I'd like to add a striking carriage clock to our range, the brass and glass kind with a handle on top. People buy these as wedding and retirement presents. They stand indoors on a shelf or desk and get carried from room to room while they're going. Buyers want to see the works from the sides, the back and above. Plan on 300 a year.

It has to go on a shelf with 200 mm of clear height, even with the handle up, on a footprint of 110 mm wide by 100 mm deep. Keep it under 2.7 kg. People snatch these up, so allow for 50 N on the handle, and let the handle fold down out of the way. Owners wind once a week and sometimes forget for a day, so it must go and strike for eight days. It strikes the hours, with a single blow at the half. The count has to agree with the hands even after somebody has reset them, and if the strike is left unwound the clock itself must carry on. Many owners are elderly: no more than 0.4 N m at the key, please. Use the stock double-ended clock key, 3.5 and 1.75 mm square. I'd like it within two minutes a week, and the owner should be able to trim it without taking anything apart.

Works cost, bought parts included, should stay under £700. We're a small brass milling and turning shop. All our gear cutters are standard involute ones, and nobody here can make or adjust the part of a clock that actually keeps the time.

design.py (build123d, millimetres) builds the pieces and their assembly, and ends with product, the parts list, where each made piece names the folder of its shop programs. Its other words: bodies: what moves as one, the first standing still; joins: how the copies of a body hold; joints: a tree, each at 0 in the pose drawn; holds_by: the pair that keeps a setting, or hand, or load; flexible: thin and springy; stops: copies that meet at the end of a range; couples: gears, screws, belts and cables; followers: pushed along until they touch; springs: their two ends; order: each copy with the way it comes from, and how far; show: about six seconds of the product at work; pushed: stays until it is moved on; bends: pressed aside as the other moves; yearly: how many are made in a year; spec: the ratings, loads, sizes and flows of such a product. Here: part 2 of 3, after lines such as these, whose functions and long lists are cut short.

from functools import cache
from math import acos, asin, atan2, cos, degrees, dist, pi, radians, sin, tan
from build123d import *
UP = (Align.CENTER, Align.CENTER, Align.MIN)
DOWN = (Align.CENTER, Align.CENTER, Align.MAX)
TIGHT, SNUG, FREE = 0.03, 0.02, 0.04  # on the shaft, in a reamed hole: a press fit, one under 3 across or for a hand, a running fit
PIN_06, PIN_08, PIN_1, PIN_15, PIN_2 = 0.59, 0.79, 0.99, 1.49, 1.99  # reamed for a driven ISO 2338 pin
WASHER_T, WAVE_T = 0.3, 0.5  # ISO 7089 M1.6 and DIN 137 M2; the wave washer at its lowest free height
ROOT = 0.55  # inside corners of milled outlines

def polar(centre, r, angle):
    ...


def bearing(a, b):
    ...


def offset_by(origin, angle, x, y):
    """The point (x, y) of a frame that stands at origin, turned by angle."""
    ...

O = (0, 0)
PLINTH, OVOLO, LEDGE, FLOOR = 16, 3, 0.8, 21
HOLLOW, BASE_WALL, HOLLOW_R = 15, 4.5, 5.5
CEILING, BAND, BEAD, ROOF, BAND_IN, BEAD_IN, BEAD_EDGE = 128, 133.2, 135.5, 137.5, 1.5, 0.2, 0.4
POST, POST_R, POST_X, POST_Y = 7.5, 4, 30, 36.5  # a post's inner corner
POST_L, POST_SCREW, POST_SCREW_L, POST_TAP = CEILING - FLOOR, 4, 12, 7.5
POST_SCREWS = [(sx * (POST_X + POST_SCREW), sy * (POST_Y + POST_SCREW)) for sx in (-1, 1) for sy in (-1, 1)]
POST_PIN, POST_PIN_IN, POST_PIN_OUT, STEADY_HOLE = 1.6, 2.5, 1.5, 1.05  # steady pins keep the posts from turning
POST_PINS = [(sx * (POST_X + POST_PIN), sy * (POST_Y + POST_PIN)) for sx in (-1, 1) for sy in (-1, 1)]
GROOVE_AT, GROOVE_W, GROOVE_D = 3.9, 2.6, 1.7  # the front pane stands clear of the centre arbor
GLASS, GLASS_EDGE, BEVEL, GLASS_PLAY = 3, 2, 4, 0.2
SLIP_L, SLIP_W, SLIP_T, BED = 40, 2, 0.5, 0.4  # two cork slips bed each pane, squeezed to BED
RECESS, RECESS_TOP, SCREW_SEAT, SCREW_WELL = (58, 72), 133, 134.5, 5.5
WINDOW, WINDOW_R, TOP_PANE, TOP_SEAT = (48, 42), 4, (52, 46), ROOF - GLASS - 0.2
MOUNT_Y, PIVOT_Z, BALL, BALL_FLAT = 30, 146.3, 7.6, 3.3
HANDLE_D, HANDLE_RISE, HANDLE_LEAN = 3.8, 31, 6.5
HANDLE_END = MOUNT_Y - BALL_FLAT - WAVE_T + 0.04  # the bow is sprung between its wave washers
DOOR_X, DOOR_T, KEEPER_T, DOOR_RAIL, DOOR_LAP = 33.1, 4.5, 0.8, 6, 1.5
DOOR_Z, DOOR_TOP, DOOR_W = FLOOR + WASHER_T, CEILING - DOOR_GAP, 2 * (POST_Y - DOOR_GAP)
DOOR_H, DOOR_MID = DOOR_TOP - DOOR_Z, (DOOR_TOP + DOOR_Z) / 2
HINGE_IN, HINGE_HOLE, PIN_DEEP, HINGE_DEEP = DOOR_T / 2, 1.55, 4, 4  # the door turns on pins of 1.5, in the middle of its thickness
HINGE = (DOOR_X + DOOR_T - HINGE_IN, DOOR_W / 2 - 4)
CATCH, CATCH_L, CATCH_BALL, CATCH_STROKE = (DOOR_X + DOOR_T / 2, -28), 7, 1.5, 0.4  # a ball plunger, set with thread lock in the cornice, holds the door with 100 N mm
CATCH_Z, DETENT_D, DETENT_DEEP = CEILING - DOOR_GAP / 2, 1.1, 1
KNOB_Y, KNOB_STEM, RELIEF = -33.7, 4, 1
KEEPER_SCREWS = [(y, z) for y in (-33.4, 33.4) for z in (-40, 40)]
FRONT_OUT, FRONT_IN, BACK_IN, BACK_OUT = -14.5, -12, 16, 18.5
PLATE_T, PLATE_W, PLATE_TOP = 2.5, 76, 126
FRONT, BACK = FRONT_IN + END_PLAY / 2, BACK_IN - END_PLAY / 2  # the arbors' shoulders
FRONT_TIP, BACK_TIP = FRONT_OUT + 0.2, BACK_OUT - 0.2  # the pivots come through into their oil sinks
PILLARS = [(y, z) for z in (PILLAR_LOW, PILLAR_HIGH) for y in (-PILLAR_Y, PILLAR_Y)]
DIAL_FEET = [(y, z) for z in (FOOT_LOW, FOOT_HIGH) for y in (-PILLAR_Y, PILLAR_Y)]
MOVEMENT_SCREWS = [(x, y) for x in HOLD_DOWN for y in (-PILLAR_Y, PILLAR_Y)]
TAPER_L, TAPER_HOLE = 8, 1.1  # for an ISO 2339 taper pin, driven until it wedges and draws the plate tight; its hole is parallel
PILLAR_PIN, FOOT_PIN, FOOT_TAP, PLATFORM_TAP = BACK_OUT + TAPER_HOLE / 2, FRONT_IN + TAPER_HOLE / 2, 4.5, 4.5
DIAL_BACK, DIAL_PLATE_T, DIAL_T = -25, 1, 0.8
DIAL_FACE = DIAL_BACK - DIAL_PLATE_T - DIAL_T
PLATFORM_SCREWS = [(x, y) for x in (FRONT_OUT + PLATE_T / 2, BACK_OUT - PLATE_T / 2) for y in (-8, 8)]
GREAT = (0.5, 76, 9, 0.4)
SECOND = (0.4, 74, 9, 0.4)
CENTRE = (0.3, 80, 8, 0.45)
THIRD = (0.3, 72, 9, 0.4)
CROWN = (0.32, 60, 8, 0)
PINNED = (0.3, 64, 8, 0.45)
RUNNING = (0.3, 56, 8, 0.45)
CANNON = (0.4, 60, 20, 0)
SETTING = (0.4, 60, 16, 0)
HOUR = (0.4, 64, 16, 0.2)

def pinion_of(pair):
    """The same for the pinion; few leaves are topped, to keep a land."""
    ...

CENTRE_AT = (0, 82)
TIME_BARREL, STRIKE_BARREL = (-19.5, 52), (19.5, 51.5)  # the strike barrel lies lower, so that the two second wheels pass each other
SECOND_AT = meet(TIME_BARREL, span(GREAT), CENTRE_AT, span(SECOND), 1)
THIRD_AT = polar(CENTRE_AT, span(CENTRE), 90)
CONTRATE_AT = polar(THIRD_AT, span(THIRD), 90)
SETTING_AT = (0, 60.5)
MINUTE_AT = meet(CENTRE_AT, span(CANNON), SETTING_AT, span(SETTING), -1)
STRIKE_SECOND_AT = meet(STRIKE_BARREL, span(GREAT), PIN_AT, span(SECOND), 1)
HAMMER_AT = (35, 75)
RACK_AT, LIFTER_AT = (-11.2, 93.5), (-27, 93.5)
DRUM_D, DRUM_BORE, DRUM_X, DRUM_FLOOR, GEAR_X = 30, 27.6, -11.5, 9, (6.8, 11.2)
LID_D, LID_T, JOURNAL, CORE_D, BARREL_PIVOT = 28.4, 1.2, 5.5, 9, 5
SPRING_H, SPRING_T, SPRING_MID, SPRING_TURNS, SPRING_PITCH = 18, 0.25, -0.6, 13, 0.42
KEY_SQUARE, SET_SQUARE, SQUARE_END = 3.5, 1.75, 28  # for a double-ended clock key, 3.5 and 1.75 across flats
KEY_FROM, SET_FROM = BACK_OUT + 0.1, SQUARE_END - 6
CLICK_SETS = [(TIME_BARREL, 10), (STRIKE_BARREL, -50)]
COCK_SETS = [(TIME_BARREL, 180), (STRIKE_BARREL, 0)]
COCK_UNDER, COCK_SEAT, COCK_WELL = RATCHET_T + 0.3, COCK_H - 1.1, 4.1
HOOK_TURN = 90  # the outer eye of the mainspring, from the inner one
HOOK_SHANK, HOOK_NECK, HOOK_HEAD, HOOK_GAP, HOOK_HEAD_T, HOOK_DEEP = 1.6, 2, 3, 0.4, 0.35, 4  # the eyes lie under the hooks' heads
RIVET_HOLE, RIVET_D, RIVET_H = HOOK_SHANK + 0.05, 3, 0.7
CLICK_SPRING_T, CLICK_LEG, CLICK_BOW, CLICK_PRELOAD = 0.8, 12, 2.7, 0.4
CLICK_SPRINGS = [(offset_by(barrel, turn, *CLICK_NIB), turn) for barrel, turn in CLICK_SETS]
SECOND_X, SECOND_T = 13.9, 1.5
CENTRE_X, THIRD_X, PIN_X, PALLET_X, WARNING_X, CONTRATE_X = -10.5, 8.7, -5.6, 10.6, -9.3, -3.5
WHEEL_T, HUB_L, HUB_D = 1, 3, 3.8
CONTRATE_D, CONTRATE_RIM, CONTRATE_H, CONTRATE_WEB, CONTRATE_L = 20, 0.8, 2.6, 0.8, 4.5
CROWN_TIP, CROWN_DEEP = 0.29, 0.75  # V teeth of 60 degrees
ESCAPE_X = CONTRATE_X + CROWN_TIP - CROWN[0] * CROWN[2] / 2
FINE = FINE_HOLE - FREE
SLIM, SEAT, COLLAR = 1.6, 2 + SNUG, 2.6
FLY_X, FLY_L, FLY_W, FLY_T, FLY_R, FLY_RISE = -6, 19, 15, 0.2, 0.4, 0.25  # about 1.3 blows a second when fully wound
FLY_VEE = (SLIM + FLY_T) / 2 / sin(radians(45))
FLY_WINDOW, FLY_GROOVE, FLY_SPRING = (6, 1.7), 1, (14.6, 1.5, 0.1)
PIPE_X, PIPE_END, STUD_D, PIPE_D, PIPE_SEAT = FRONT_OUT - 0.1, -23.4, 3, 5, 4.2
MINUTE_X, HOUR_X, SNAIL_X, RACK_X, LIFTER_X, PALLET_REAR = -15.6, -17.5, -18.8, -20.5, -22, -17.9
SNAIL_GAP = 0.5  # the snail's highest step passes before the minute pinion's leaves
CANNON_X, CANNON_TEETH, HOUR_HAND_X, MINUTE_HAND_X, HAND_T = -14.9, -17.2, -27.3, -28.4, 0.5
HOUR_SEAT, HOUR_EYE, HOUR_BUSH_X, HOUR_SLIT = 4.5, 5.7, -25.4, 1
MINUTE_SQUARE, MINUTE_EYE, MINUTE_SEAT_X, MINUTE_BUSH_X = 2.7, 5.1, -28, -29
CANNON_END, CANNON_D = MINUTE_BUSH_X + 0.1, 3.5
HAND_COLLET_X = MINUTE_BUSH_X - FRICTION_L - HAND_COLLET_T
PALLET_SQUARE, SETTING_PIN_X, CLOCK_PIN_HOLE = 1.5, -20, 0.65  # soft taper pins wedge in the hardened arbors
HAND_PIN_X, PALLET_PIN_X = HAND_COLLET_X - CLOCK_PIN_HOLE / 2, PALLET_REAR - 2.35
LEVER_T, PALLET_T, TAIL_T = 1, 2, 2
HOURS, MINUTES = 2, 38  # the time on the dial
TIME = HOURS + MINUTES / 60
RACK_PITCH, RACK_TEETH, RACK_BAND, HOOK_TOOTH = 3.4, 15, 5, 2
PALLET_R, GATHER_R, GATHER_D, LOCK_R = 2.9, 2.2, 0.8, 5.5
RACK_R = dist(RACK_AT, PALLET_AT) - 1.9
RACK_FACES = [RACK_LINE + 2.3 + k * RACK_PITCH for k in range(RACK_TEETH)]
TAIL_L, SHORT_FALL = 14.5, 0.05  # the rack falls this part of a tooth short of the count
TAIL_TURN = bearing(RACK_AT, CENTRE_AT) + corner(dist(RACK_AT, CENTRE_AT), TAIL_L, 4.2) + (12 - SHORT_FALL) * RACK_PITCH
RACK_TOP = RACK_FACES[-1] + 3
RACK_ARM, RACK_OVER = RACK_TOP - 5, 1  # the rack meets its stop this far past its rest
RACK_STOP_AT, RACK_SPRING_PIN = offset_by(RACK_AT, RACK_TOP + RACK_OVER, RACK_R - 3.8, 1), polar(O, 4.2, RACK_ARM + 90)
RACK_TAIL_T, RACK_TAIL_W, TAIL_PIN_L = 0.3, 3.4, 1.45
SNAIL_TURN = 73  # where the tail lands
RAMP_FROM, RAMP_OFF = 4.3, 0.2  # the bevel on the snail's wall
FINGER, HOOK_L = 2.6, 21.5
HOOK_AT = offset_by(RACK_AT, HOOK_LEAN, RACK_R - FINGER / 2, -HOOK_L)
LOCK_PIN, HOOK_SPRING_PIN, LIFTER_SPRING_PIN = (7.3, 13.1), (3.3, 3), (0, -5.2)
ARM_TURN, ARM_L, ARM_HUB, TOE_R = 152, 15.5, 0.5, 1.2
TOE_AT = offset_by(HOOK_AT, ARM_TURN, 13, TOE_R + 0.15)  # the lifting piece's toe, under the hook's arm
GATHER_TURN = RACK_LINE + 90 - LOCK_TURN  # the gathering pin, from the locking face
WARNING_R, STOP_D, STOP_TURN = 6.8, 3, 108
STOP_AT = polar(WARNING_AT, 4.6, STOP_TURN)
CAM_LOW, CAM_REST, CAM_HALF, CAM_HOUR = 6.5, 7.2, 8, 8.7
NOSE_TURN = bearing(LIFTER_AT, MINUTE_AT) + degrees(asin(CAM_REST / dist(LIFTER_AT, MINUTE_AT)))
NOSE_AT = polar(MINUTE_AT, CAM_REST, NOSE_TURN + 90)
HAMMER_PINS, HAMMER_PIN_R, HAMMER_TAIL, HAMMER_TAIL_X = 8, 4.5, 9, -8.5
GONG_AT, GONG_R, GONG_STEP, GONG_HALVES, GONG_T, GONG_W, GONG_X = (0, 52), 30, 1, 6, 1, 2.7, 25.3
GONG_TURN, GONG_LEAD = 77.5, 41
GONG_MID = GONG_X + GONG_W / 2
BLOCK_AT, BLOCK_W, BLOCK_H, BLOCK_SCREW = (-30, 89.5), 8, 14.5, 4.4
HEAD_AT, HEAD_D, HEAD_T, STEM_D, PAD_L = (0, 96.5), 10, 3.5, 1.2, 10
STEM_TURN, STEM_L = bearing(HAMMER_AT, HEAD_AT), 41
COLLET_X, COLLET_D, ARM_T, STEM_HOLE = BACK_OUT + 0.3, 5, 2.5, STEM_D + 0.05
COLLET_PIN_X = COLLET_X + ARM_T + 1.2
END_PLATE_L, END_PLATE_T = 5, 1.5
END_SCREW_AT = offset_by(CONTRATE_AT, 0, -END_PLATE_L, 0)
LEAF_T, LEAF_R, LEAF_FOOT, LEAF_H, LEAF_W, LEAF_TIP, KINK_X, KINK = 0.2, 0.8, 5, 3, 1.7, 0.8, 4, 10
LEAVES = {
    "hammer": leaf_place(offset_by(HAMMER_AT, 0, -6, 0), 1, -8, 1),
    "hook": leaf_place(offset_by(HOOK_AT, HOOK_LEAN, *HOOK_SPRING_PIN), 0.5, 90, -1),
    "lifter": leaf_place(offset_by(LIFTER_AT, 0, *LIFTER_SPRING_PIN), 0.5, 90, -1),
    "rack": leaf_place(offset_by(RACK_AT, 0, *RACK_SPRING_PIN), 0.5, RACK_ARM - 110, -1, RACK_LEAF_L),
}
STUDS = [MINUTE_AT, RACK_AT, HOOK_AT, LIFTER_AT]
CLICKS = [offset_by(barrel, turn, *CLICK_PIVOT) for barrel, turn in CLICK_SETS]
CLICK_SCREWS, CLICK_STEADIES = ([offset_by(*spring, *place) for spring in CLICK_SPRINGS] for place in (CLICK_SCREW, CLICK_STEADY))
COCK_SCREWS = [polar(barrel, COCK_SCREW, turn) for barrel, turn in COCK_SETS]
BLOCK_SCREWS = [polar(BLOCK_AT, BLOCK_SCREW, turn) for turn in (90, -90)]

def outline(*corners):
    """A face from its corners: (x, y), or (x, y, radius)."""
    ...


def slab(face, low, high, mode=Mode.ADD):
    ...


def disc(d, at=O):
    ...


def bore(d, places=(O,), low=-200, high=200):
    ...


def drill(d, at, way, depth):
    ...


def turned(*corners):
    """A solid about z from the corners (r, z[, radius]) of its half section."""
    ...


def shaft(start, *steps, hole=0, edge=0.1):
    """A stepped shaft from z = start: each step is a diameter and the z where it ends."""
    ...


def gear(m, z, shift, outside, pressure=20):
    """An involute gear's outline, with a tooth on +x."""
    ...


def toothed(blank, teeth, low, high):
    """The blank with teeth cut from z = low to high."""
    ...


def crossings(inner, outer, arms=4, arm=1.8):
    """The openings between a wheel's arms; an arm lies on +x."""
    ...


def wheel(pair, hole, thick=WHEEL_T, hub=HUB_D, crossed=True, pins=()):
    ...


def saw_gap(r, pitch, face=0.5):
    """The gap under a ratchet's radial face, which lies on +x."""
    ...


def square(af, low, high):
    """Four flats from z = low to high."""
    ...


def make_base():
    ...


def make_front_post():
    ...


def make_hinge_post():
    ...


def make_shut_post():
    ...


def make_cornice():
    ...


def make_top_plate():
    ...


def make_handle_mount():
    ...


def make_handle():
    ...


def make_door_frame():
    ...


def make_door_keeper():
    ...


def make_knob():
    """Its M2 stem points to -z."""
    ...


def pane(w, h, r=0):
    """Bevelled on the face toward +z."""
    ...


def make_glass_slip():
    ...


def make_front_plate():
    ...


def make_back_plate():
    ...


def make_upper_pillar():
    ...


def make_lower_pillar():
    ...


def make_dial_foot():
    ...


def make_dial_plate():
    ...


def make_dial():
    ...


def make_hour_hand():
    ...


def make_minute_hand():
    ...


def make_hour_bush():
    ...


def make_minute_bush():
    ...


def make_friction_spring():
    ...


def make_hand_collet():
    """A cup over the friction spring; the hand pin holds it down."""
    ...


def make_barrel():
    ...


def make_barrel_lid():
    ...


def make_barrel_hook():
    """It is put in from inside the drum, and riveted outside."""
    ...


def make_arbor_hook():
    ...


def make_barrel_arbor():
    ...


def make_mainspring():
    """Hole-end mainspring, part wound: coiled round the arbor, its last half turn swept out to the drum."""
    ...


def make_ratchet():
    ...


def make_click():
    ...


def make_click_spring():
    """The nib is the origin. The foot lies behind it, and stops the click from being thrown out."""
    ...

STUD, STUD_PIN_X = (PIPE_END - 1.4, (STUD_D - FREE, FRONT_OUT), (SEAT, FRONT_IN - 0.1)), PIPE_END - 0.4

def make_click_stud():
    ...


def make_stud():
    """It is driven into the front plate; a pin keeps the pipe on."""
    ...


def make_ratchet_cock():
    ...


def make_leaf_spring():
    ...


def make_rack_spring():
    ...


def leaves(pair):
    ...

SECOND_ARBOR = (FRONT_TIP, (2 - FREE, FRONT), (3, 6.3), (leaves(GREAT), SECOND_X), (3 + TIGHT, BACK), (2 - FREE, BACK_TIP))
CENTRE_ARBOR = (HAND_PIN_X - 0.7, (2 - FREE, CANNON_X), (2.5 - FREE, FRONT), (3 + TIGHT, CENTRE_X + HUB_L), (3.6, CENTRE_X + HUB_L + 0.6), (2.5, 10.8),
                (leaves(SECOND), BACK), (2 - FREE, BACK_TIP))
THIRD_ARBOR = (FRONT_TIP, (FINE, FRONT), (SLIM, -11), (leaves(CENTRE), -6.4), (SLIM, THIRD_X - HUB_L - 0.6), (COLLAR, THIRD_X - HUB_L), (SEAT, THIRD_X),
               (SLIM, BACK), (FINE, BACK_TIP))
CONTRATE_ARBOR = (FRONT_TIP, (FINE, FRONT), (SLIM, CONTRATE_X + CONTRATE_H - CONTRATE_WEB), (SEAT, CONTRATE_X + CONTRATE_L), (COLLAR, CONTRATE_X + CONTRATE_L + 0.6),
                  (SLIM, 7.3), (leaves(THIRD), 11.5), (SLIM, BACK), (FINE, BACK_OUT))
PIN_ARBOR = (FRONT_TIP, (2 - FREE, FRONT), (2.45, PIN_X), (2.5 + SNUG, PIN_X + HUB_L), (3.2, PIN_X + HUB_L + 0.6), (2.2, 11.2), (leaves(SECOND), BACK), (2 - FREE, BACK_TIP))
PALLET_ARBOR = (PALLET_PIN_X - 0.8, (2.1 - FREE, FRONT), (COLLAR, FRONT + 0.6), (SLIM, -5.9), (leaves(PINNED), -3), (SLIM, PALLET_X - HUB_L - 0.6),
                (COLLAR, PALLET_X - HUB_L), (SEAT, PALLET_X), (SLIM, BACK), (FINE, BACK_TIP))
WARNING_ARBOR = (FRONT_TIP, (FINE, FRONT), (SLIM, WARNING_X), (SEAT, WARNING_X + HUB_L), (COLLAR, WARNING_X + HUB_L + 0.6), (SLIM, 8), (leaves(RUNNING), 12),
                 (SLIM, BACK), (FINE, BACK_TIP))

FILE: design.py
FLY_ARBOR = (FRONT_TIP, (FINE, FRONT), (SLIM, -11), (leaves(RUNNING), -7.5), (SLIM, FLY_X + (FLY_L - FLY_WINDOW[1]) / 2),
             (FLY_GROOVE, FLY_X + (FLY_L + FLY_WINDOW[1]) / 2), (SLIM, BACK), (FINE, BACK_TIP))
SETTING_ARBOR = (-22.5, (2 - FREE, CANNON_X), (2.5 - FREE, FRONT), (3, BACK), (2.5 - FREE, SQUARE_END))

HAMMER_ARBOR = (FRONT_TIP, (2 - FREE, FRONT), (2.8, HAMMER_TAIL_X), (3 + TIGHT, HAMMER_TAIL_X + TAIL_T), (3.5, BACK), (2.5 - FREE, COLLET_PIN_X + 1.5))


def pinion_zone(steps, pair):
    """Where the step that takes the leaves begins and ends."""
    ends = [steps[0]] + [z for _, z in steps[1:]]
    k = [d for d, _ in steps[1:]].index(leaves(pair))
    return ends[k], ends[k + 1]


def arbor(steps, pair, hole=0):
    with BuildPart() as part:
        add(toothed(shaft(*steps), pinion_of(pair), *pinion_zone(steps, pair)))
        if hole:
            bore(hole)
    return part.part


def make_second_arbor():
    return arbor(SECOND_ARBOR, GREAT)


def make_centre_arbor():
    with BuildPart() as part:
        add(arbor(CENTRE_ARBOR, SECOND))
        drill(CLOCK_PIN_HOLE, (-2, 0, HAND_PIN_X), (1, 0, 0), 4)
    return part.part


def make_third_arbor():
    return arbor(THIRD_ARBOR, CENTRE)


def make_contrate_arbor():
    return arbor(CONTRATE_ARBOR, THIRD)


def make_pin_arbor():
    return arbor(PIN_ARBOR, SECOND)


def make_pallet_arbor():
    with BuildPart() as part:
        add(arbor(PALLET_ARBOR, PINNED))
        square(PALLET_SQUARE - FREE, PALLET_ARBOR[0], PALLET_REAR)
        drill(CLOCK_PIN_HOLE, (-2, 0, PALLET_PIN_X), (1, 0, 0), 4)
    return part.part


def make_warning_arbor():
    return arbor(WARNING_ARBOR, RUNNING)


def make_fly_arbor():
    return arbor(FLY_ARBOR, RUNNING)


def make_setting_arbor():
    with BuildPart() as part:
        add(shaft(*SETTING_ARBOR))
        square(SET_SQUARE - FREE, SET_FROM, SQUARE_END)
        drill(PIN_06, (-2, 0, SETTING_PIN_X), (1, 0, 0), 4)
    return part.part


def make_hammer_arbor():
    with BuildPart() as part:
        add(shaft(*HAMMER_ARBOR))
        drill(PIN_08, (-2, 0, COLLET_PIN_X), (1, 0, 0), 4)
    return part.part


# ---- Wheels
HAMMER_PIN_PLACES = [polar(O, HAMMER_PIN_R, 360 * k / HAMMER_PINS) for k in range(HAMMER_PINS)]


def make_second_wheel():
    return wheel(SECOND, 3, SECOND_T, hub=0)


def make_centre_wheel():
    return wheel(CENTRE, 3, hub=4.8)


def make_third_wheel():
    return wheel(THIRD, 2)


def make_pin_wheel():
    return wheel(PINNED, 2.5, hub=4.4, crossed=False, pins=[disc(PIN_1, p) for p in HAMMER_PIN_PLACES])


def make_pallet_wheel():
    return wheel(RUNNING, 2)


def make_warning_wheel():
    return wheel(RUNNING, 2, pins=[disc(PIN_08, (WARNING_R, 0))])


def contrate_blank():
    return shaft(0, (CONTRATE_D, CONTRATE_H), (HUB_D, CONTRATE_L), hole=2, edge=0.02)


def contrate_crossings():
    return crossings(3.4, CONTRATE_D / 2 - CONTRATE_RIM - 0.6)


def make_contrate_wheel():
    """A cup with crown teeth in its rim, at z = 0; a tooth lies on +x."""
    half = (CROWN_DEEP + 0.1) * tan(radians(30))
    with BuildPart(mode=Mode.PRIVATE) as gap:
        with BuildSketch(Plane.YZ.offset(CONTRATE_D / 2 - 2)):
            add(outline((-half, -0.1), (half, -0.1), (0, CROWN_DEEP)))
        extrude(amount=3)
    with BuildPart() as part:
        add(contrate_blank())
        bore(CONTRATE_D - 2 * CONTRATE_RIM, high=CONTRATE_H - CONTRATE_WEB)
        slab(contrate_crossings(), 0, CONTRATE_H, Mode.SUBTRACT)
        with PolarLocations(0, CROWN[1], start_angle=180 / CROWN[1]):
            add(gap.part, mode=Mode.SUBTRACT)
    return part.part


def make_fly():
    """Two vanes of thin sheet. The arbor lies in the vee between them, and the spring reaches it through two windows."""
    knee, (reach, wide) = FLY_VEE + FLY_RISE, FLY_WINDOW
    with BuildPart() as fly:
        with BuildSketch():
            with BuildLine():
                FilletPolyline((-FLY_W / 2, FLY_RISE), (-knee, FLY_RISE), (0, -FLY_VEE), (knee, FLY_RISE), (FLY_W / 2, FLY_RISE), radius=FLY_R + FLY_T / 2)
            trace(line_width=FLY_T)
        extrude(amount=FLY_L)
        slab(outline(O, (2, -2), (reach, -2), (reach, 2), (-reach, 2), (-reach, -2), (-2, -2)), (FLY_L - wide) / 2, (FLY_L + wide) / 2, Mode.SUBTRACT)
    return fly.part


def make_fly_spring():
    """A flat strip under the vanes, drawn free: the arbor's groove bows it 0.45, with 0.4 N, and the fly slips at 0.1 N mm."""
    with BuildPart() as spring:
        Box(*FLY_SPRING, align=UP)
    return spring.part


def end_plate_blank():
    with BuildSketch() as plan:
        SlotCenterPoint((END_PLATE_L / 2, 0), O, 4.5)
    return lever(plan.sketch, 2.2, thick=END_PLATE_T)


def make_end_plate():
    """It carries the screw that sets the contrate's depth."""
    with BuildPart() as part:
        add(end_plate_blank())
        bore(1.6, [(END_PLATE_L, 0)])
    return part.part


# ---- Motion work
CANNON_PINION = (CANNON_END, (CANNON_D - FREE, CANNON_TEETH), (leaves(CANNON), CANNON_X))
MINUTE_PINION = (PIPE_END, (PIPE_SEAT + TIGHT, LIFTER_X), (PIPE_D, SNAIL_X + SNAIL_GAP), (leaves(HOUR), MINUTE_X - WHEEL_T), (PIPE_SEAT + TIGHT, PIPE_X))
SETTING_PINION = (-23.3, (3.4, CANNON_TEETH), (leaves(SETTING), CANNON_X))
HOUR_PIPE = (MINUTE_SEAT_X + 0.1, (HOUR_SEAT + TIGHT, HOUR_BUSH_X), (4.75, SNAIL_X - LEVER_T), (5 + TIGHT, SNAIL_X), (6.4, HOUR_X - WHEEL_T), (5 + TIGHT, CANNON_TEETH - 0.1))


def make_cannon_pinion():
    with BuildPart() as part:
        add(arbor(CANNON_PINION, CANNON, hole=2))
        square(MINUTE_SQUARE - FREE, CANNON_END, MINUTE_SEAT_X)
    return part.part


def make_minute_pinion():
    return arbor(MINUTE_PINION, HOUR, hole=STUD_D)


def make_setting_pinion():
    with BuildPart() as part:
        add(arbor(SETTING_PINION, SETTING, hole=2))
        drill(PIN_06, (-2, 0, SETTING_PIN_X), (1, 0, 0), 4)
    return part.part


def make_minute_wheel():
    return wheel(CANNON, PIPE_SEAT, hub=0, crossed=False)


def make_hour_wheel():
    return wheel(HOUR, 5, hub=0, crossed=False)


def make_hour_pipe():
    return shaft(*HOUR_PIPE, hole=CANNON_D)


# ---- Strike work
def lever(face, hole, pins=(), thick=LEVER_T):
    with BuildPart() as part:
        slab(face, 0, thick)
        if hole:
            bore(hole)
        for d, at in pins:
            bore(d, [at])
    return part.part


def snail_radius(hour):
    return dist(CENTRE_AT, polar(RACK_AT, TAIL_L, TAIL_TURN - (hour - SHORT_FALL) * RACK_PITCH)) - 0.5


RAMP = [offset_by(O, -15, r, RAMP_OFF) for r in (RAMP_FROM, snail_radius(1) + 2)]


def make_snail():
    """The step for 12 lies on +x; the hours follow clockwise. The wall between 12 and 1 is bevelled, and lifts a tail that was left down."""
    with BuildSketch() as plan:
        with BuildLine():
            steps = [CenterArc(O, snail_radius(hour), 15 - 30 * hour, -30) for hour in range(1, 13)]
            for a, b in zip(steps, steps[1:] + steps[:1]):
                Line(a @ 1, b @ 0)
        make_face()
        inside = [steps[-1] @ 1] + [step @ 0 for step in steps[1:]]
        fillet([v for v in plan.vertices() if any((Vector(v) - p).length < 0.01 for p in inside)], ROOT)
    with BuildPart() as snail:
        add(lever(plan.sketch, 5))
        with BuildSketch():
            SlotCenterPoint((Vector(RAMP[0]) + RAMP[1]) / 2, RAMP[0], 2 * LEVER_T)
        extrude(amount=LEVER_T - 0.05, taper=45, mode=Mode.SUBTRACT)
    return snail.part

def make_lifting_cam():
    """Six lobes for three hours, high for the hour and low for the half; an hour's drop lies on +x."""
    corners = []
    for k in range(6):
        top, drop = CAM_HALF if k % 2 else CAM_HOUR, 60 * k
        corners += [(*polar(O, CAM_REST, drop - 25), 6), (*polar(O, top, drop - 4), 1), polar(O, top, drop), (*polar(O, CAM_LOW - 0.2, drop - 2), ROOT)]
    return lever(outline(*corners), PIPE_SEAT)

def rack_plan():
    inner = RACK_R - RACK_BAND
    with BuildSketch() as plan:
        with BuildLine():
            arcs = [CenterArc(O, r, RACK_FACES[0], RACK_TOP - RACK_FACES[0]) for r in (inner, RACK_R)]
            for end in (0, 1):
                Line(arcs[0] @ end, arcs[1] @ end)
        make_face()
        add(outline((-3.6, -3.6, 3.4), (3, -3.6, 4), (7, -1.8, 4), (inner + 1, -1.3), (inner + 1, 1.3), (5, 2, 2), (1.2, 5.7, 1.3), (-1.5, 5.7, 1.3), (-3.6, 2, 3)), rotation=RACK_ARM)
        fillet([v for v in plan.vertices() if abs(Vector(v).length - inner) < 0.01 and abs(bearing(O, (v.X, v.Y)) - RACK_ARM) < 4], 0.8)
        for face in RACK_FACES[1:]:
            add(saw_gap(RACK_R, RACK_PITCH), rotation=face, mode=Mode.SUBTRACT)
        notch = outline((RACK_R + 1, 0), (RACK_R - FINGER - 0.3, 0, ROOT), (RACK_R - FINGER - 0.3, -1.35, ROOT), (RACK_R + 1, -1.55))
        add(notch, rotation=RACK_FACES[HOOK_TOOTH], mode=Mode.SUBTRACT)
    return plan.sketch


def make_rack():
    return lever(rack_plan(), PIPE_SEAT, [(PIN_1, RACK_SPRING_PIN)])


def make_rack_tail():
    """Stiff in its plane; 1.4 N spring it over the snail's face, and then its end falls on the hour pipe."""
    with BuildSketch() as plan:
        Circle(3.5)
        SlotCenterPoint((TAIL_L / 2, 0), O, RACK_TAIL_W)
        fillet([v for v in plan.vertices() if abs(Vector(v).length - 3.5) < 0.01 and abs(v.Y) > 1], 1)
    return lever(plan.sketch, PIPE_D + 0.1, [(1.1, (TAIL_L, 0))], RACK_TAIL_T)


def make_tail_pin():
    """It falls on the snail; its end is bevelled."""
    return turned((0, -0.4), (1, -0.4), (1, 0), (0.5, 0), (0.5, TAIL_PIN_L - 0.25), (0.25, TAIL_PIN_L), (0, TAIL_PIN_L))


def hook_plan():
    """Its finger points to -x, into the rack's teeth."""
    tip, top = -FINGER / 2, HOOK_L - 0.03
    return outline((-3.4, -3.4, 3.3), (3.4, -3.4, 3.3), (5.2, 3, 3), (9, 11.5, 3), (8.6, top + 1.4, 3), (tip + FINGER + 0.8, top, 3), (tip, top, 0.28), (tip, top - 0.6, 0.28),
                   (tip + FINGER + 0.4, top - 0.9, 2), (5.9, top - 2.2, 2), (5.7, 12.5, 2), (0, 5, 2), (-3.4, 3, 2.5))


def make_rack_hook():
    return lever(hook_plan(), PIPE_SEAT, [(PIN_1, LOCK_PIN), (PIN_1, HOOK_SPRING_PIN)])


def make_hook_arm():
    """The lifting piece pushes squarely on the face along +x. Turning the arm on its pipe sets the lift for the half hour."""
    with BuildPart() as arm:
        slab(outline((-3.4, -3.4, 3.3), (3, -3.4, 6), (ARM_L, -1.6, 0.7), (ARM_L, 0, 0.3), (5, 0, 2), (2, 3.4, 3), (-3.4, 3.4, 3.3)), 0, LEVER_T)
        slab(disc(6), LEVER_T, LEVER_T + ARM_HUB)
        bore(PIPE_SEAT)
    return arm.part


def make_lifting_piece():
    """One arm hangs down to the cam. The other carries the warning stop, and a toe that lifts the hook's arm."""
    nose, stop, (x, y) = ((p[0] - LIFTER_AT[0], p[1] - LIFTER_AT[1]) for p in (NOSE_AT, STOP_AT, TOE_AT))
    plan = outline((-3.5, 3.5, 3), (-3.5, -2.5, 2), (-1.6, -6.9, 1.2), (1.6, -6.9, 1.2), (2.6, -4, 0.8),
                   (*offset_by(nose, NOSE_TURN, -2.4, 1.7), 1), nose, (*offset_by(nose, NOSE_TURN, -0.3, 3.6), 1.5), (4.2, -0.6, 1), (11, 5.6, 8),
                   (x - 6.4, 11, 1.5), (x - 6.4, y - TOE_R, 3), (x + TOE_R, y - TOE_R, TOE_R - 0.01), (x + TOE_R, y + TOE_R, TOE_R - 0.01), (x - 4, y + TOE_R, 1), (x - 4, 11.5, 1.5),
                   (*offset_by(stop, 14, 2.4, -2.4), 2.3), (*offset_by(stop, 14, 2.4, 2.4), 2.3), (10, 8.2, 10), (2.4, 3.5, 3))
    return lever(plan, PIPE_SEAT, [(RIVET_HOLE, stop), (PIN_1, LIFTER_SPRING_PIN)])


def pipe(level):
    return PIPE_END, (PIPE_SEAT + TIGHT, level), (PIPE_D, PIPE_X)


def make_lever_pipe():
    return shaft(*pipe(RACK_X), hole=STUD_D)


def make_lifting_pipe():
    return shaft(*pipe(LIFTER_X), hole=STUD_D)


STOP_RIVET, STOP_END, STOP_FLAT = LIFTER_X - LEVER_T, WARNING_X - 0.4, 2.1
STOP_STEPS = ((HOOK_SHANK, LIFTER_X), (STOP_D, STOP_END))


def stop_blank(tail):
    """Its shank stands so far out of the lifting piece; the other end is halved."""
    with BuildPart() as stop:
        add(shaft(STOP_RIVET - tail, *STOP_STEPS))
        with Locations((STOP_D, 0, STOP_END)):
            Box(2 * STOP_D, 2 * STOP_D, STOP_FLAT, align=DOWN, mode=Mode.SUBTRACT)
    return stop.part


def make_warning_stop():
    """Riveted over on the dial side, which draws its shoulder tight on the lifting piece."""
    with BuildPart() as stop:
        add(stop_blank(RIVET_H))
        add(turned((0, STOP_RIVET - RIVET_H), (RIVET_D / 2, STOP_RIVET - RIVET_H, 0.6), (RIVET_D / 2, STOP_RIVET), (0, STOP_RIVET)))
    return stop.part


def pallet_plan():
    """The locking face lies on +x."""
    with BuildSketch() as plan:
        Circle(PALLET_R)
        add(outline((0, 0), (LOCK_R, 0), (LOCK_R - 0.1, 0.7), (0, 2.5)))
        fillet([v for v in plan.vertices() if abs(Vector(v).length - PALLET_R) < 0.01 and v.X > 0], ROOT)
    return plan.sketch


GATHER_AT, GATHER_L = polar(O, GATHER_R, GATHER_TURN), 1.5


def pallet_blank():
    with BuildPart() as pallet:
        slab(pallet_plan(), 0, PALLET_T)
        slab(disc(GATHER_D, GATHER_AT), -GATHER_L, 0)
        bore(PALLET_SQUARE)
    return pallet.part


def make_gathering_pallet():
    with BuildPart() as pallet:
        add(pallet_blank())
        Box(PALLET_SQUARE, PALLET_SQUARE, 10, mode=Mode.SUBTRACT)
    return pallet.part


# ---- Hammer and gong
def make_hammer_tail():
    """The pins press on the face along +x."""
    return lever(outline((-2.6, -2.6, 2.5), (2.6, -2.6, 6), (HAMMER_TAIL - 0.4, -1), (HAMMER_TAIL, 0), (3.4, 0, 1), (1.6, 2.6, 2), (-2.6, 2.6, 2.5)), 3, thick=TAIL_T)


def collet_plan():
    with BuildSketch() as plan:
        Circle(COLLET_D / 2 + 0.3)
        with Locations((-3.5, 0)):
            SlotOverall(7, 2)
        fillet([v for v in plan.vertices() if abs(Vector(v).length - COLLET_D / 2 - 0.3) < 0.01 and v.X < 0], 2.2)
    return plan.sketch


COLLET_L = GONG_MID + 2 - COLLET_X


def make_hammer_collet():
    with BuildPart() as collet:
        slab(collet_plan(), 0, ARM_T)
        slab(disc(COLLET_D), ARM_T, COLLET_L)
        bore(2.5)
        drill(PIN_08, (-3, 0, COLLET_PIN_X - COLLET_X), (1, 0, 0), 6)
        drill(STEM_HOLE, (*polar(O, 3, STEM_TURN), GONG_MID - COLLET_X), (*polar(O, -1, STEM_TURN), 0), 6)
    return collet.part


def make_hammer_stem():
    return shaft(0, (STEM_D, STEM_L))


def head_blank():
    return turned((0, -HEAD_T / 2), (HEAD_D / 2, -HEAD_T / 2, 1.2), (HEAD_D / 2, HEAD_T / 2, 1.2), (0, HEAD_T / 2))


STEM_IN = STEM_L - COLLET_D / 2 - dist(HAMMER_AT, HEAD_AT) + HEAD_D / 2
PAD_END = GONG_R + GONG_T / 2 + 0.3  # the pad rests 0.3 off the gong, set by bending the stem, which springs 0.7 at a blow
PAD_DROP = dist(GONG_AT, HEAD_AT) * cos(radians(90 - GONG_TURN)) - PAD_END
HEAD_HOLES = [(STEM_HOLE, STEM_TURN + 180, STEM_IN + 0.2), (PIN_2, GONG_TURN + 180, HEAD_D / 2 + PAD_L - PAD_DROP)]


def make_hammer_head():
    with BuildPart() as head:
        add(head_blank())
        for d, turn, depth in HEAD_HOLES:
            drill(d, (*polar(O, HEAD_D / 2, turn), 0), (*polar(O, -1, turn), 0), depth)
    return head.part


GONG_START = offset_by(GONG_AT, GONG_TURN, GONG_R, GONG_LEAD)
GONG_RADII = [GONG_R - GONG_STEP * (k + 0.5) for k in range(GONG_HALVES)]


def make_gong():
    with BuildPart() as gong:
        with BuildLine() as wire:
            path = PolarLine(GONG_START, GONG_LEAD, GONG_TURN - 90)
            for r in GONG_RADII:
                path = JernArc(path @ 1, path % 1, r, -180)
        with BuildSketch(Plane((*GONG_START, 0), x_dir=(0, 0, 1), z_dir=(*polar(O, 1, GONG_TURN - 90), 0))):
            Rectangle(GONG_W, GONG_T)
        sweep(path=wire.wire())
    return gong.part


BLOCK_T, BLOCK_SLOT, BLOCK_WELL, BLOCK_SINK = GONG_X + GONG_W - BACK_OUT, GONG_T + 0.1, 4.2, 2


def make_gong_block():
    with BuildPart() as block:
        with Locations(BLOCK_AT):
            Box(BLOCK_W, BLOCK_H, BLOCK_T, align=UP)
        with Locations(Location((*GONG_START, BLOCK_T), (0, 0, GONG_TURN - 90))):
            Box(3 * BLOCK_W, BLOCK_SLOT, GONG_W, align=DOWN, mode=Mode.SUBTRACT)
        bore(2.2, BLOCK_SCREWS)
        bore(BLOCK_WELL, BLOCK_SCREWS, low=BLOCK_T - BLOCK_SINK)
    return block.part


# ---- Bought parts
BALANCE_X, BALANCE_D = 6.5, 16


def make_platform():
    # platform lever escapement, with its cocks, lever and regulator
    with BuildPart() as platform:
        slab(outline((-15, -11, 1), (22, -11, 1), (22, 11, 1), (-15, 11, 1)), 0, 1.5)
        slab(disc(3.2, (ESCAPE_X - 1, -4)), -12.6, 0)
        slab(outline((ESCAPE_X - 2.2, -4), (ESCAPE_X + 0.6, -4), (ESCAPE_X + 0.6, 1.2), (ESCAPE_X - 2.2, 1.2)), -12.6, -11.6)
        for x, foot, high in ((ESCAPE_X, (ESCAPE_X - 6.5, 0), 3), (BALANCE_X, (BALANCE_X + 12, 0), 6)):
            slab(disc(3.6, foot), 1.5, high)
            with BuildSketch(Plane.XY.offset(high)):
                SlotCenterPoint(((x + foot[0]) / 2, 0), (x, 0), 4)
            extrude(amount=0.8)
        with BuildSketch(Plane.XZ):  # the regulator's tail hangs down behind the back plate, in reach from the door
            add(outline((BALANCE_X + 2, 6.8), (22, 6.8), (24.2, 4.6), (24.2, -4), (25, -4), (25, 4.6), (22.4, 7.1), (BALANCE_X + 2, 7.1)))
        extrude(amount=0.6, both=True)
        slab(outline((-0.6, -2.6), (0.4, -2.6), (0.6, -0.4), (5, -0.4), (5, 0.4), (0.6, 0.4), (0.4, 2.6), (-0.6, 2.6)), 1.5, 2.5)
        with BuildSketch(), Locations(PLATFORM_SCREWS):  # slots, to shift it into mesh
            SlotOverall(2.4, 1.7)
        extrude(amount=1.5, mode=Mode.SUBTRACT)
        bore(0.65, [(ESCAPE_X, 0), (BALANCE_X, 0)])
        bore(1.5, [(ESCAPE_X, 0)], low=-1, high=2)
    return platform.part


def make_escape_wheel():
    with BuildPart() as escape:
        add(shaft(-12.4, (0.6, -11.5), (1.2, 2.9), (0.6, 3.7)))
        slab(gear(CROWN[0], CROWN[2], 0, CROWN[0] * (CROWN[2] + 1.6), 30), -11.2, -8)
        slab(outline(*[polar(O, r, 24 * k + a) for k in range(15) for r, a in ((2.8, 0), (3.7, -4), (2.8, 12))]), 2.1, 2.4)
    return escape.part


def make_balance():
    with BuildPart() as balance:
        add(shaft(0.3, (0.6, 1.6), (1.4, 5.9), (0.6, 6.7)))
        slab(disc(BALANCE_D), 4.2, 5)
        slab(crossings(1.5, BALANCE_D / 2 - 0.9, 3, 1), 4.2, 5, Mode.SUBTRACT)
    return balance.part


def make_catch():
    with BuildPart() as body:
        add(shaft(-CATCH_L, (3, 0), edge=0.24))
        bore(CATCH_BALL - 0.05, low=-0.1)
        bore(CATCH_BALL + 0.1, low=-4.3, high=-0.1)
        with Locations((0, 0, -CATCH_L)):
            Box(4, 0.4, 0.5, align=UP, mode=Mode.SUBTRACT)
    return body.part


def make_catch_ball():
    with BuildPart() as ball, Locations((0, 0, CATCH_STROKE - CATCH_BALL / 2)):
        Sphere(CATCH_BALL / 2)
    return ball.part


def hexagon(af):
    with BuildSketch() as sketch:
        RegularPolygon(af / 2, 6, major_radius=False)
    return sketch.sketch


def make_depthing_screw():
    with BuildPart() as part:
        add(turned((0, -3), (0.6, -3), (0.8, -2.8), (0.8, 0), (0, 0)))
        slab(hexagon(0.7), -1.2, 0, Mode.SUBTRACT)
    return part.part


def make_lock_nut():
    with BuildPart() as nut:
        slab(hexagon(3.2), 0, 1.3)
        bore(1.6)
    return nut.part


def pin(d, length):
    return shaft(0, (d, length), edge=d / 10)


def taper_pin(d, length):
    return turned((0, 0), (d / 2, 0), (d / 2 + length / 100, length), (0, length))


def washer(hole, d, thick):
    with BuildPart() as part:
        slab(disc(d), 0, thick)
        bore(hole)
    return part.part


def screw(d, length, head, high, slot=0.5):
    with BuildPart() as part:
        add(turned((0, -length), (0.38 * d, -length), (d / 2, 0.12 * d - length), (d / 2, 0), (head / 2, 0), (head / 2, 0.75 * high), (head / 2 - 0.25 * high, high), (0, high)))
        with Locations((0, 0, high)):
            Box(head if head < 4 else head / 2, slot, high, mode=Mode.SUBTRACT)
            if head >= 4:
                Box(slot, head / 2, high, mode=Mode.SUBTRACT)
    return part.part


# ---- Places
def at(point, x=0, turn=0, flip=False):
    """A piece of the movement: on the arbor at point, its z = 0 at x; flip turns its z toward the dial."""
    return Plane.YZ.location * Location((*point, x), (0, 0, turn)) * Rotation(180 if flip else 0, 0, 0)


def on_plate(point, turn, side):
    return at(point, BACK_OUT if side > 0 else FRONT_OUT, turn, side < 0)


def meshed(pair, wheel_at, wheel_turn, pinion_at):
    """How the pinion stands that meshes with this wheel."""
    line = bearing(wheel_at, pinion_at)
    return line + 180 + 180 / pair[2] + (line - wheel_turn) * pair[1] / pair[2]


def through(point, x, turn, length):
    """A pin across the arbor at point, along the piece's x."""
    return at(point, x, turn) * Location((-length / 2, 0, 0), (0, 90, 0))


def cross_pin(point, x, length):
    """A pin along y, its z toward the nearer side of the case."""
    return Location((x, *point), (-90 if point[0] > 0 else 90, 0, 0)) * Location((0, 0, -length / 2))


BARREL_TURN = 130
WARNING_TURN = STOP_TURN - 180
PLATFORM = Location((0, 0, PLATE_TOP))
BARRELS = (TIME_BARREL, STRIKE_BARREL)
PANE_H, PANE_IN, REBATE_Y = POST_L - GLASS_PLAY, GROOVE_AT + 0.1, DOOR_W / 2 - DOOR_RAIL + DOOR_LAP
SIDE_PANE = (2 * (POST_X + GROOVE_D - BED), PANE_H)
FRONT_PANE = (2 * (POST_Y + GROOVE_D - BED), PANE_H)
DOOR_PANE = (2 * (REBATE_Y - BED), DOOR_H - 2 * (DOOR_RAIL - DOOR_LAP + GLASS_PLAY))
HANDLE = Location((0, 0, PIVOT_Z), (0, HANDLE_LEAN, 0)) * Plane.YZ.location
CASE_MID, SLIP_IN = (FLOOR + CEILING) / 2, PANE_IN + SLIP_W / 2
SLIPS = [*[Plane((sx * (POST_X + GROOVE_D), sy * (POST_Y + SLIP_IN), CASE_MID), (0, 0, 1), (-sx, 0, 0)) for sx in (-1, 1) for sy in (-1, 1)],
         *[Plane((-POST_X - SLIP_IN, s * (POST_Y + GROOVE_D), CASE_MID), (0, 0, 1), (0, -s, 0)) for s in (-1, 1)],
         *[Plane((DOOR_X + SLIP_W / 2 + 0.1, s * REBATE_Y, DOOR_MID), (0, 0, 1), (0, -s, 0)) for s in (-1, 1)],
         *[Plane((0, s * (WINDOW[1] + SLIP_W + GLASS_PLAY) / 2, TOP_SEAT)) for s in (-1, 1)]]
MINUTE_HAND_TURN, HOUR_HAND_TURN = 90 + 6 * MINUTES, 90 + 30 * TIME
MINUTE_TURN = (meshed(CANNON, MINUTE_AT, 0, CENTRE_AT) - MINUTE_HAND_TURN) * CANNON[2] / CANNON[1]
CENTRE_TURN, SETTING_TURN = meshed(SECOND, SECOND_AT, 0, CENTRE_AT), meshed(SETTING, MINUTE_AT, MINUTE_TURN, SETTING_AT)

if __name__ == "__main__":
    front_post, side_pane, mount, lower, upper, foot = make_front_post(), pane(*SIDE_PANE), make_handle_mount(), make_lower_pillar(), make_upper_pillar(), make_dial_foot()
    barrel, lid, rivet, barrel_arbor, mainspring = make_barrel(), make_barrel_lid(), make_barrel_hook(), make_barrel_arbor(), make_mainspring()
    ratchet, click, click_stud, cock, leaf_spring = make_ratchet(), make_click(), make_click_stud(), make_ratchet_cock(), make_leaf_spring()
    arbor_hook, click_spring, slip = make_arbor_hook(), make_click_spring(), make_glass_slip()
    second_arbor, second_wheel, stud, lever_pipe = make_second_arbor(), make_second_wheel(), make_stud(), make_lever_pipe()

    case_screw, mount_screw, block_screw = screw(2.5, POST_SCREW_L, 5, 2.1), screw(2.5, 8, 5, 2.1), screw(2, 10, 4, 1.6)
    leaf_screw, short_screw, end_screw, dial_screw, cock_screw = (screw(2, length, 3.8, 1.3) for length in (2.5, 3, 4, 5, 6))
    keeper_screw, platform_screw = screw(1.6, 3, 3, 1.1, 0.4), screw(1.6, 5, 3, 1.1, 0.4)

    pivot, taper, short_pin, spring_pin, long_pin = pin(2, 8), taper_pin(1, TAPER_L), pin(1, 4), pin(1, 6), pin(2, 10)
    fine_pin, door_pivot, wave = pin(0.6, 4), pin(1.5, 8), washer(2.2, 5, WAVE_T)
    assembly = Compound(children=[
        Location() * make_base(),  # Base-1
        Location((-POST_X, -POST_Y, CASE_MID), (0, 0, 180)) * front_post,  # Front post-1
        Location((-POST_X, POST_Y, CASE_MID), (0, 0, 90)) * front_post,  # Front post-2
        Location((POST_X, POST_Y, CASE_MID)) * make_hinge_post(),  # Hinge post-1
        Location((POST_X, -POST_Y, CASE_MID), (180, 0, 0)) * make_shut_post(),  # Shut post-1
        Location() * make_cornice(),  # Cornice-1
        Location() * make_top_plate(),  # Top plate-1
        *[Location((*p, z)) * short_pin for z in (FLOOR - POST_PIN_OUT, CEILING - POST_PIN_IN) for p in POST_PINS],  # Steady pin
        Location((*CATCH, CATCH_Z), (180, 0, 0)) * make_catch(),  # Catch-1
        Location((*CATCH, CATCH_Z), (180, 0, 0)) * make_catch_ball(),  # Catch ball-1
        *[place.location * slip for place in SLIPS],  # Glass slip
        *[Location((*p, SCREW_SEAT)) * case_screw for p in POST_SCREWS],  # Case screw
        *[Location((*p, HOLLOW), (180, 0, 0)) * case_screw for p in POST_SCREWS],  # Case screw
        *[Location((*p, HOLLOW), (180, 0, 0)) * case_screw for p in MOVEMENT_SCREWS],  # Case screw
        *[Location((0, s * (POST_Y + PANE_IN), FLOOR + PANE_H / 2), (-90 * s, 0, 0)) * side_pane for s in (-1, 1)],  # Side pane
        at((0, FLOOR + PANE_H / 2), -POST_X - PANE_IN, flip=True) * pane(*FRONT_PANE),  # Front pane-1
        Location((0, 0, TOP_SEAT + BED)) * pane(*TOP_PANE, WINDOW_R),  # Top pane-1
        *[Location((0, s * MOUNT_Y, PIVOT_Z), (0, 0, 90 - 90 * s)) * mount for s in (-1, 1)],  # Handle mount
        *[Location((0, s * MOUNT_Y, RECESS_TOP), (180, 0, 0)) * mount_screw for s in (-1, 1)],  # Mount screw
        HANDLE * make_handle(),  # Handle-1
        *[cross_pin((s * HANDLE_END, PIVOT_Z), 0, 8) * pivot for s in (-1, 1)],  # Pivot pin
        at((0, DOOR_MID), DOOR_X) * make_door_frame(),  # Door frame-1
        at((0, DOOR_MID), DOOR_X) * pane(*DOOR_PANE, 2.1),  # Door pane-1
        at((0, DOOR_MID), DOOR_X - KEEPER_T) * make_door_keeper(),  # Door keeper-1
        *[at((y, DOOR_MID + z), DOOR_X - KEEPER_T, flip=True) * keeper_screw for y, z in KEEPER_SCREWS],  # Keeper screw
        at((KNOB_Y, DOOR_MID), DOOR_X + DOOR_T) * make_knob(),  # Knob-1
        *[Location((*HINGE, z)) * door_pivot for z in (DOOR_Z + PIN_DEEP - 8, DOOR_TOP - PIN_DEEP)],  # Door pivot pin
        Location((*HINGE, FLOOR)) * washer(1.7, 4, WASHER_T),  # Washer-1
        *[Location((0, s * HANDLE_END, PIVOT_Z), (-90 * s, 0, 0)) * wave for s in (-1, 1)],  # Wave washer
        at(O, FRONT_OUT) * make_front_plate(),  # Front plate-1
        at(O, BACK_IN) * make_back_plate(),  # Back plate-1
        *[at(p) * lower for p in PILLARS[:2]],  # Lower pillar
        *[at(p) * upper for p in PILLARS[2:]],  # Upper pillar
        *[cross_pin(p, PILLAR_PIN, TAPER_L) * taper for p in PILLARS],  # Cross pin
        *[at(p) * foot for p in DIAL_FEET],  # Dial foot
        *[cross_pin(p, FOOT_PIN, TAPER_L) * taper for p in DIAL_FEET],  # Cross pin
        at(O, DIAL_BACK - DIAL_PLATE_T) * make_dial_plate(),  # Dial plate-1
        at(O, DIAL_FACE) * make_dial(),  # Dial-1
        *[at(p, DIAL_FACE, flip=True) * dial_screw for p in DIAL_FEET],  # Dial screw
        *[at(p, 0, BARREL_TURN) * barrel for p in BARRELS],  # Barrel
        *[at(p) * lid for p in BARRELS],  # Barrel lid
        *[at(polar(p, DRUM_BORE / 2, BARREL_TURN + HOOK_TURN), SPRING_MID, BARREL_TURN + HOOK_TURN) * Rotation(0, 90, 0) * rivet for p in BARRELS],  # Barrel hook
        *[at(p, 0, BARREL_TURN) * barrel_arbor for p in BARRELS],  # Barrel arbor
        *[at(polar(p, CORE_D / 2, BARREL_TURN), SPRING_MID, BARREL_TURN) * Rotation(0, -90, 0) * arbor_hook for p in BARRELS],  # Arbor hook
        *[at(p, SPRING_MID, BARREL_TURN) * mainspring for p in BARRELS],  # Mainspring
        *[at(p, BACK_OUT + 0.1, BARREL_TURN) * ratchet for p in BARRELS],  # Ratchet
        *[at(p, BACK_OUT + 0.1, turn) * click for p, (_, turn) in zip(CLICKS, CLICK_SETS)],  # Click
        *[at(p) * click_stud for p in CLICKS],  # Click stud
        *[at(p, BACK_OUT, turn) * cock for p, turn in COCK_SETS],  # Ratchet cock
        *[at(p, BACK_OUT + COCK_SEAT) * cock_screw for p in COCK_SCREWS],  # Cock screw
        *[at(p, BACK_OUT, turn) * click_spring for p, turn in CLICK_SPRINGS],  # Click spring
        *[at(p, BACK_IN) * short_pin for p in CLICK_STEADIES],  # Steady pin
        *[at(p, BACK_OUT + CLICK_SPRING_T) * short_screw for p in CLICK_SCREWS],  # Spring screw
        *[on_plate(*LEAVES[body][:3]) * leaf_spring for body in ("hammer", "hook", "lifter")],  # Leaf spring
        on_plate(*LEAVES["rack"][:3]) * make_rack_spring(),  # Rack spring-1
        *[on_plate(*place[:3]) * Location((0, 0, LEAF_T)) * leaf_screw for place in LEAVES.values()],  # Leaf screw
        *[at(p, 0, meshed(GREAT, b, BARREL_TURN, p)) * second_arbor for b, p in zip(BARRELS, (SECOND_AT, STRIKE_SECOND_AT))],  # Second arbor
        *[at(p, SECOND_X) * second_wheel for p in (SECOND_AT, STRIKE_SECOND_AT)],  # Second wheel
        at(CENTRE_AT, 0, CENTRE_TURN) * make_centre_arbor(),  # Centre arbor-1
        at(CENTRE_AT, CENTRE_X) * make_centre_wheel(),  # Centre wheel-1
        at(THIRD_AT, 0, meshed(CENTRE, CENTRE_AT, 0, THIRD_AT)) * make_third_arbor(),  # Third arbor-1
        at(THIRD_AT, THIRD_X, flip=True) * make_third_wheel(),  # Third wheel-1
        at(CONTRATE_AT, 0, meshed(THIRD, THIRD_AT, 0, CONTRATE_AT)) * make_contrate_arbor(),  # Contrate arbor-1
        at(CONTRATE_AT, CONTRATE_X, 180 / CROWN[1]) * make_contrate_wheel(),  # Contrate wheel-1
        at(END_SCREW_AT, BACK_OUT) * make_end_plate(),  # End plate-1
        at(END_SCREW_AT, BACK_OUT + END_PLATE_T) * end_screw,  # End plate screw-1
        at(CONTRATE_AT, BACK_OUT + 3) * make_depthing_screw(),  # Depthing screw-1
        at(CONTRATE_AT, BACK_OUT + END_PLATE_T) * make_lock_nut(),  # Lock nut-1
        PLATFORM * make_platform(),  # Platform-1
        PLATFORM * Location((ESCAPE_X, 0)) * make_escape_wheel(),  # Escape wheel-1
        PLATFORM * Location((BALANCE_X, 0)) * make_balance(),  # Balance-1
        *[PLATFORM * Location((*p, 1.5)) * platform_screw for p in PLATFORM_SCREWS],  # Platform screw
        at(CENTRE_AT, 0, MINUTE_HAND_TURN) * make_cannon_pinion(),  # Cannon pinion-1
        at(CENTRE_AT, MINUTE_BUSH_X, flip=True) * make_friction_spring(),  # Friction spring-1
        at(CENTRE_AT, HAND_COLLET_X) * make_hand_collet(),  # Hand collet-1
        through(CENTRE_AT, HAND_PIN_X, CENTRE_TURN, 4) * taper_pin(0.6, 4),  # Hand pin-1
        at(MINUTE_AT, MINUTE_X - WHEEL_T, MINUTE_TURN) * make_minute_wheel(),  # Minute wheel-1
        at(MINUTE_AT, 0, meshed(HOUR, CENTRE_AT, 0, MINUTE_AT)) * make_minute_pinion(),  # Minute pinion-1
        at(MINUTE_AT, LIFTER_X - LEVER_T, NOSE_TURN + 90 + 2 * (60 - MINUTES)) * make_lifting_cam(),  # Lifting cam-1
        at(SETTING_AT, 0, SETTING_TURN) * make_setting_arbor(),  # Setting arbor-1
        at(SETTING_AT, 0, SETTING_TURN) * make_setting_pinion(),  # Setting pinion-1
        through(SETTING_AT, SETTING_PIN_X, SETTING_TURN, 4) * fine_pin,  # Setting pin-1
        at(CENTRE_AT) * make_hour_pipe(),  # Hour pipe-1
        at(CENTRE_AT, HOUR_X - WHEEL_T) * make_hour_wheel(),  # Hour wheel-1
        at(CENTRE_AT, SNAIL_X - LEVER_T, SNAIL_TURN + 30 * TIME) * make_snail(),  # Snail-1
        at(CENTRE_AT, HOUR_HAND_X - HAND_T, HOUR_HAND_TURN) * make_hour_hand(),  # Hour hand-1
        at(CENTRE_AT, MINUTE_HAND_X - HAND_T, MINUTE_HAND_TURN) * make_minute_hand(),  # Minute hand-1
        at(CENTRE_AT, 0, HOUR_HAND_TURN) * make_hour_bush(),  # Hour bush-1
        at(CENTRE_AT, 0, MINUTE_HAND_TURN) * make_minute_bush(),  # Minute bush-1
        *[at(p) * stud for p in STUDS],  # Stud
        *[cross_pin(p, STUD_PIN_X, 4) * fine_pin for p in STUDS],  # Stud pin
        *[at(p) * lever_pipe for p in (RACK_AT, HOOK_AT)],  # Lever pipe
        at(RACK_AT, RACK_X - LEVER_T) * make_rack(),  # Rack-1
        at(RACK_AT, RACK_X, TAIL_TURN) * make_rack_tail(),  # Rack tail-1
        at(polar(RACK_AT, TAIL_L, TAIL_TURN), RACK_X) * make_tail_pin(),  # Tail pin-1
        at(offset_by(RACK_AT, 0, *RACK_SPRING_PIN), RACK_X - LEVER_T) * spring_pin,  # Rack spring pin-1
        at(RACK_STOP_AT, RACK_X - LEVER_T) * long_pin,  # Rack stop-1
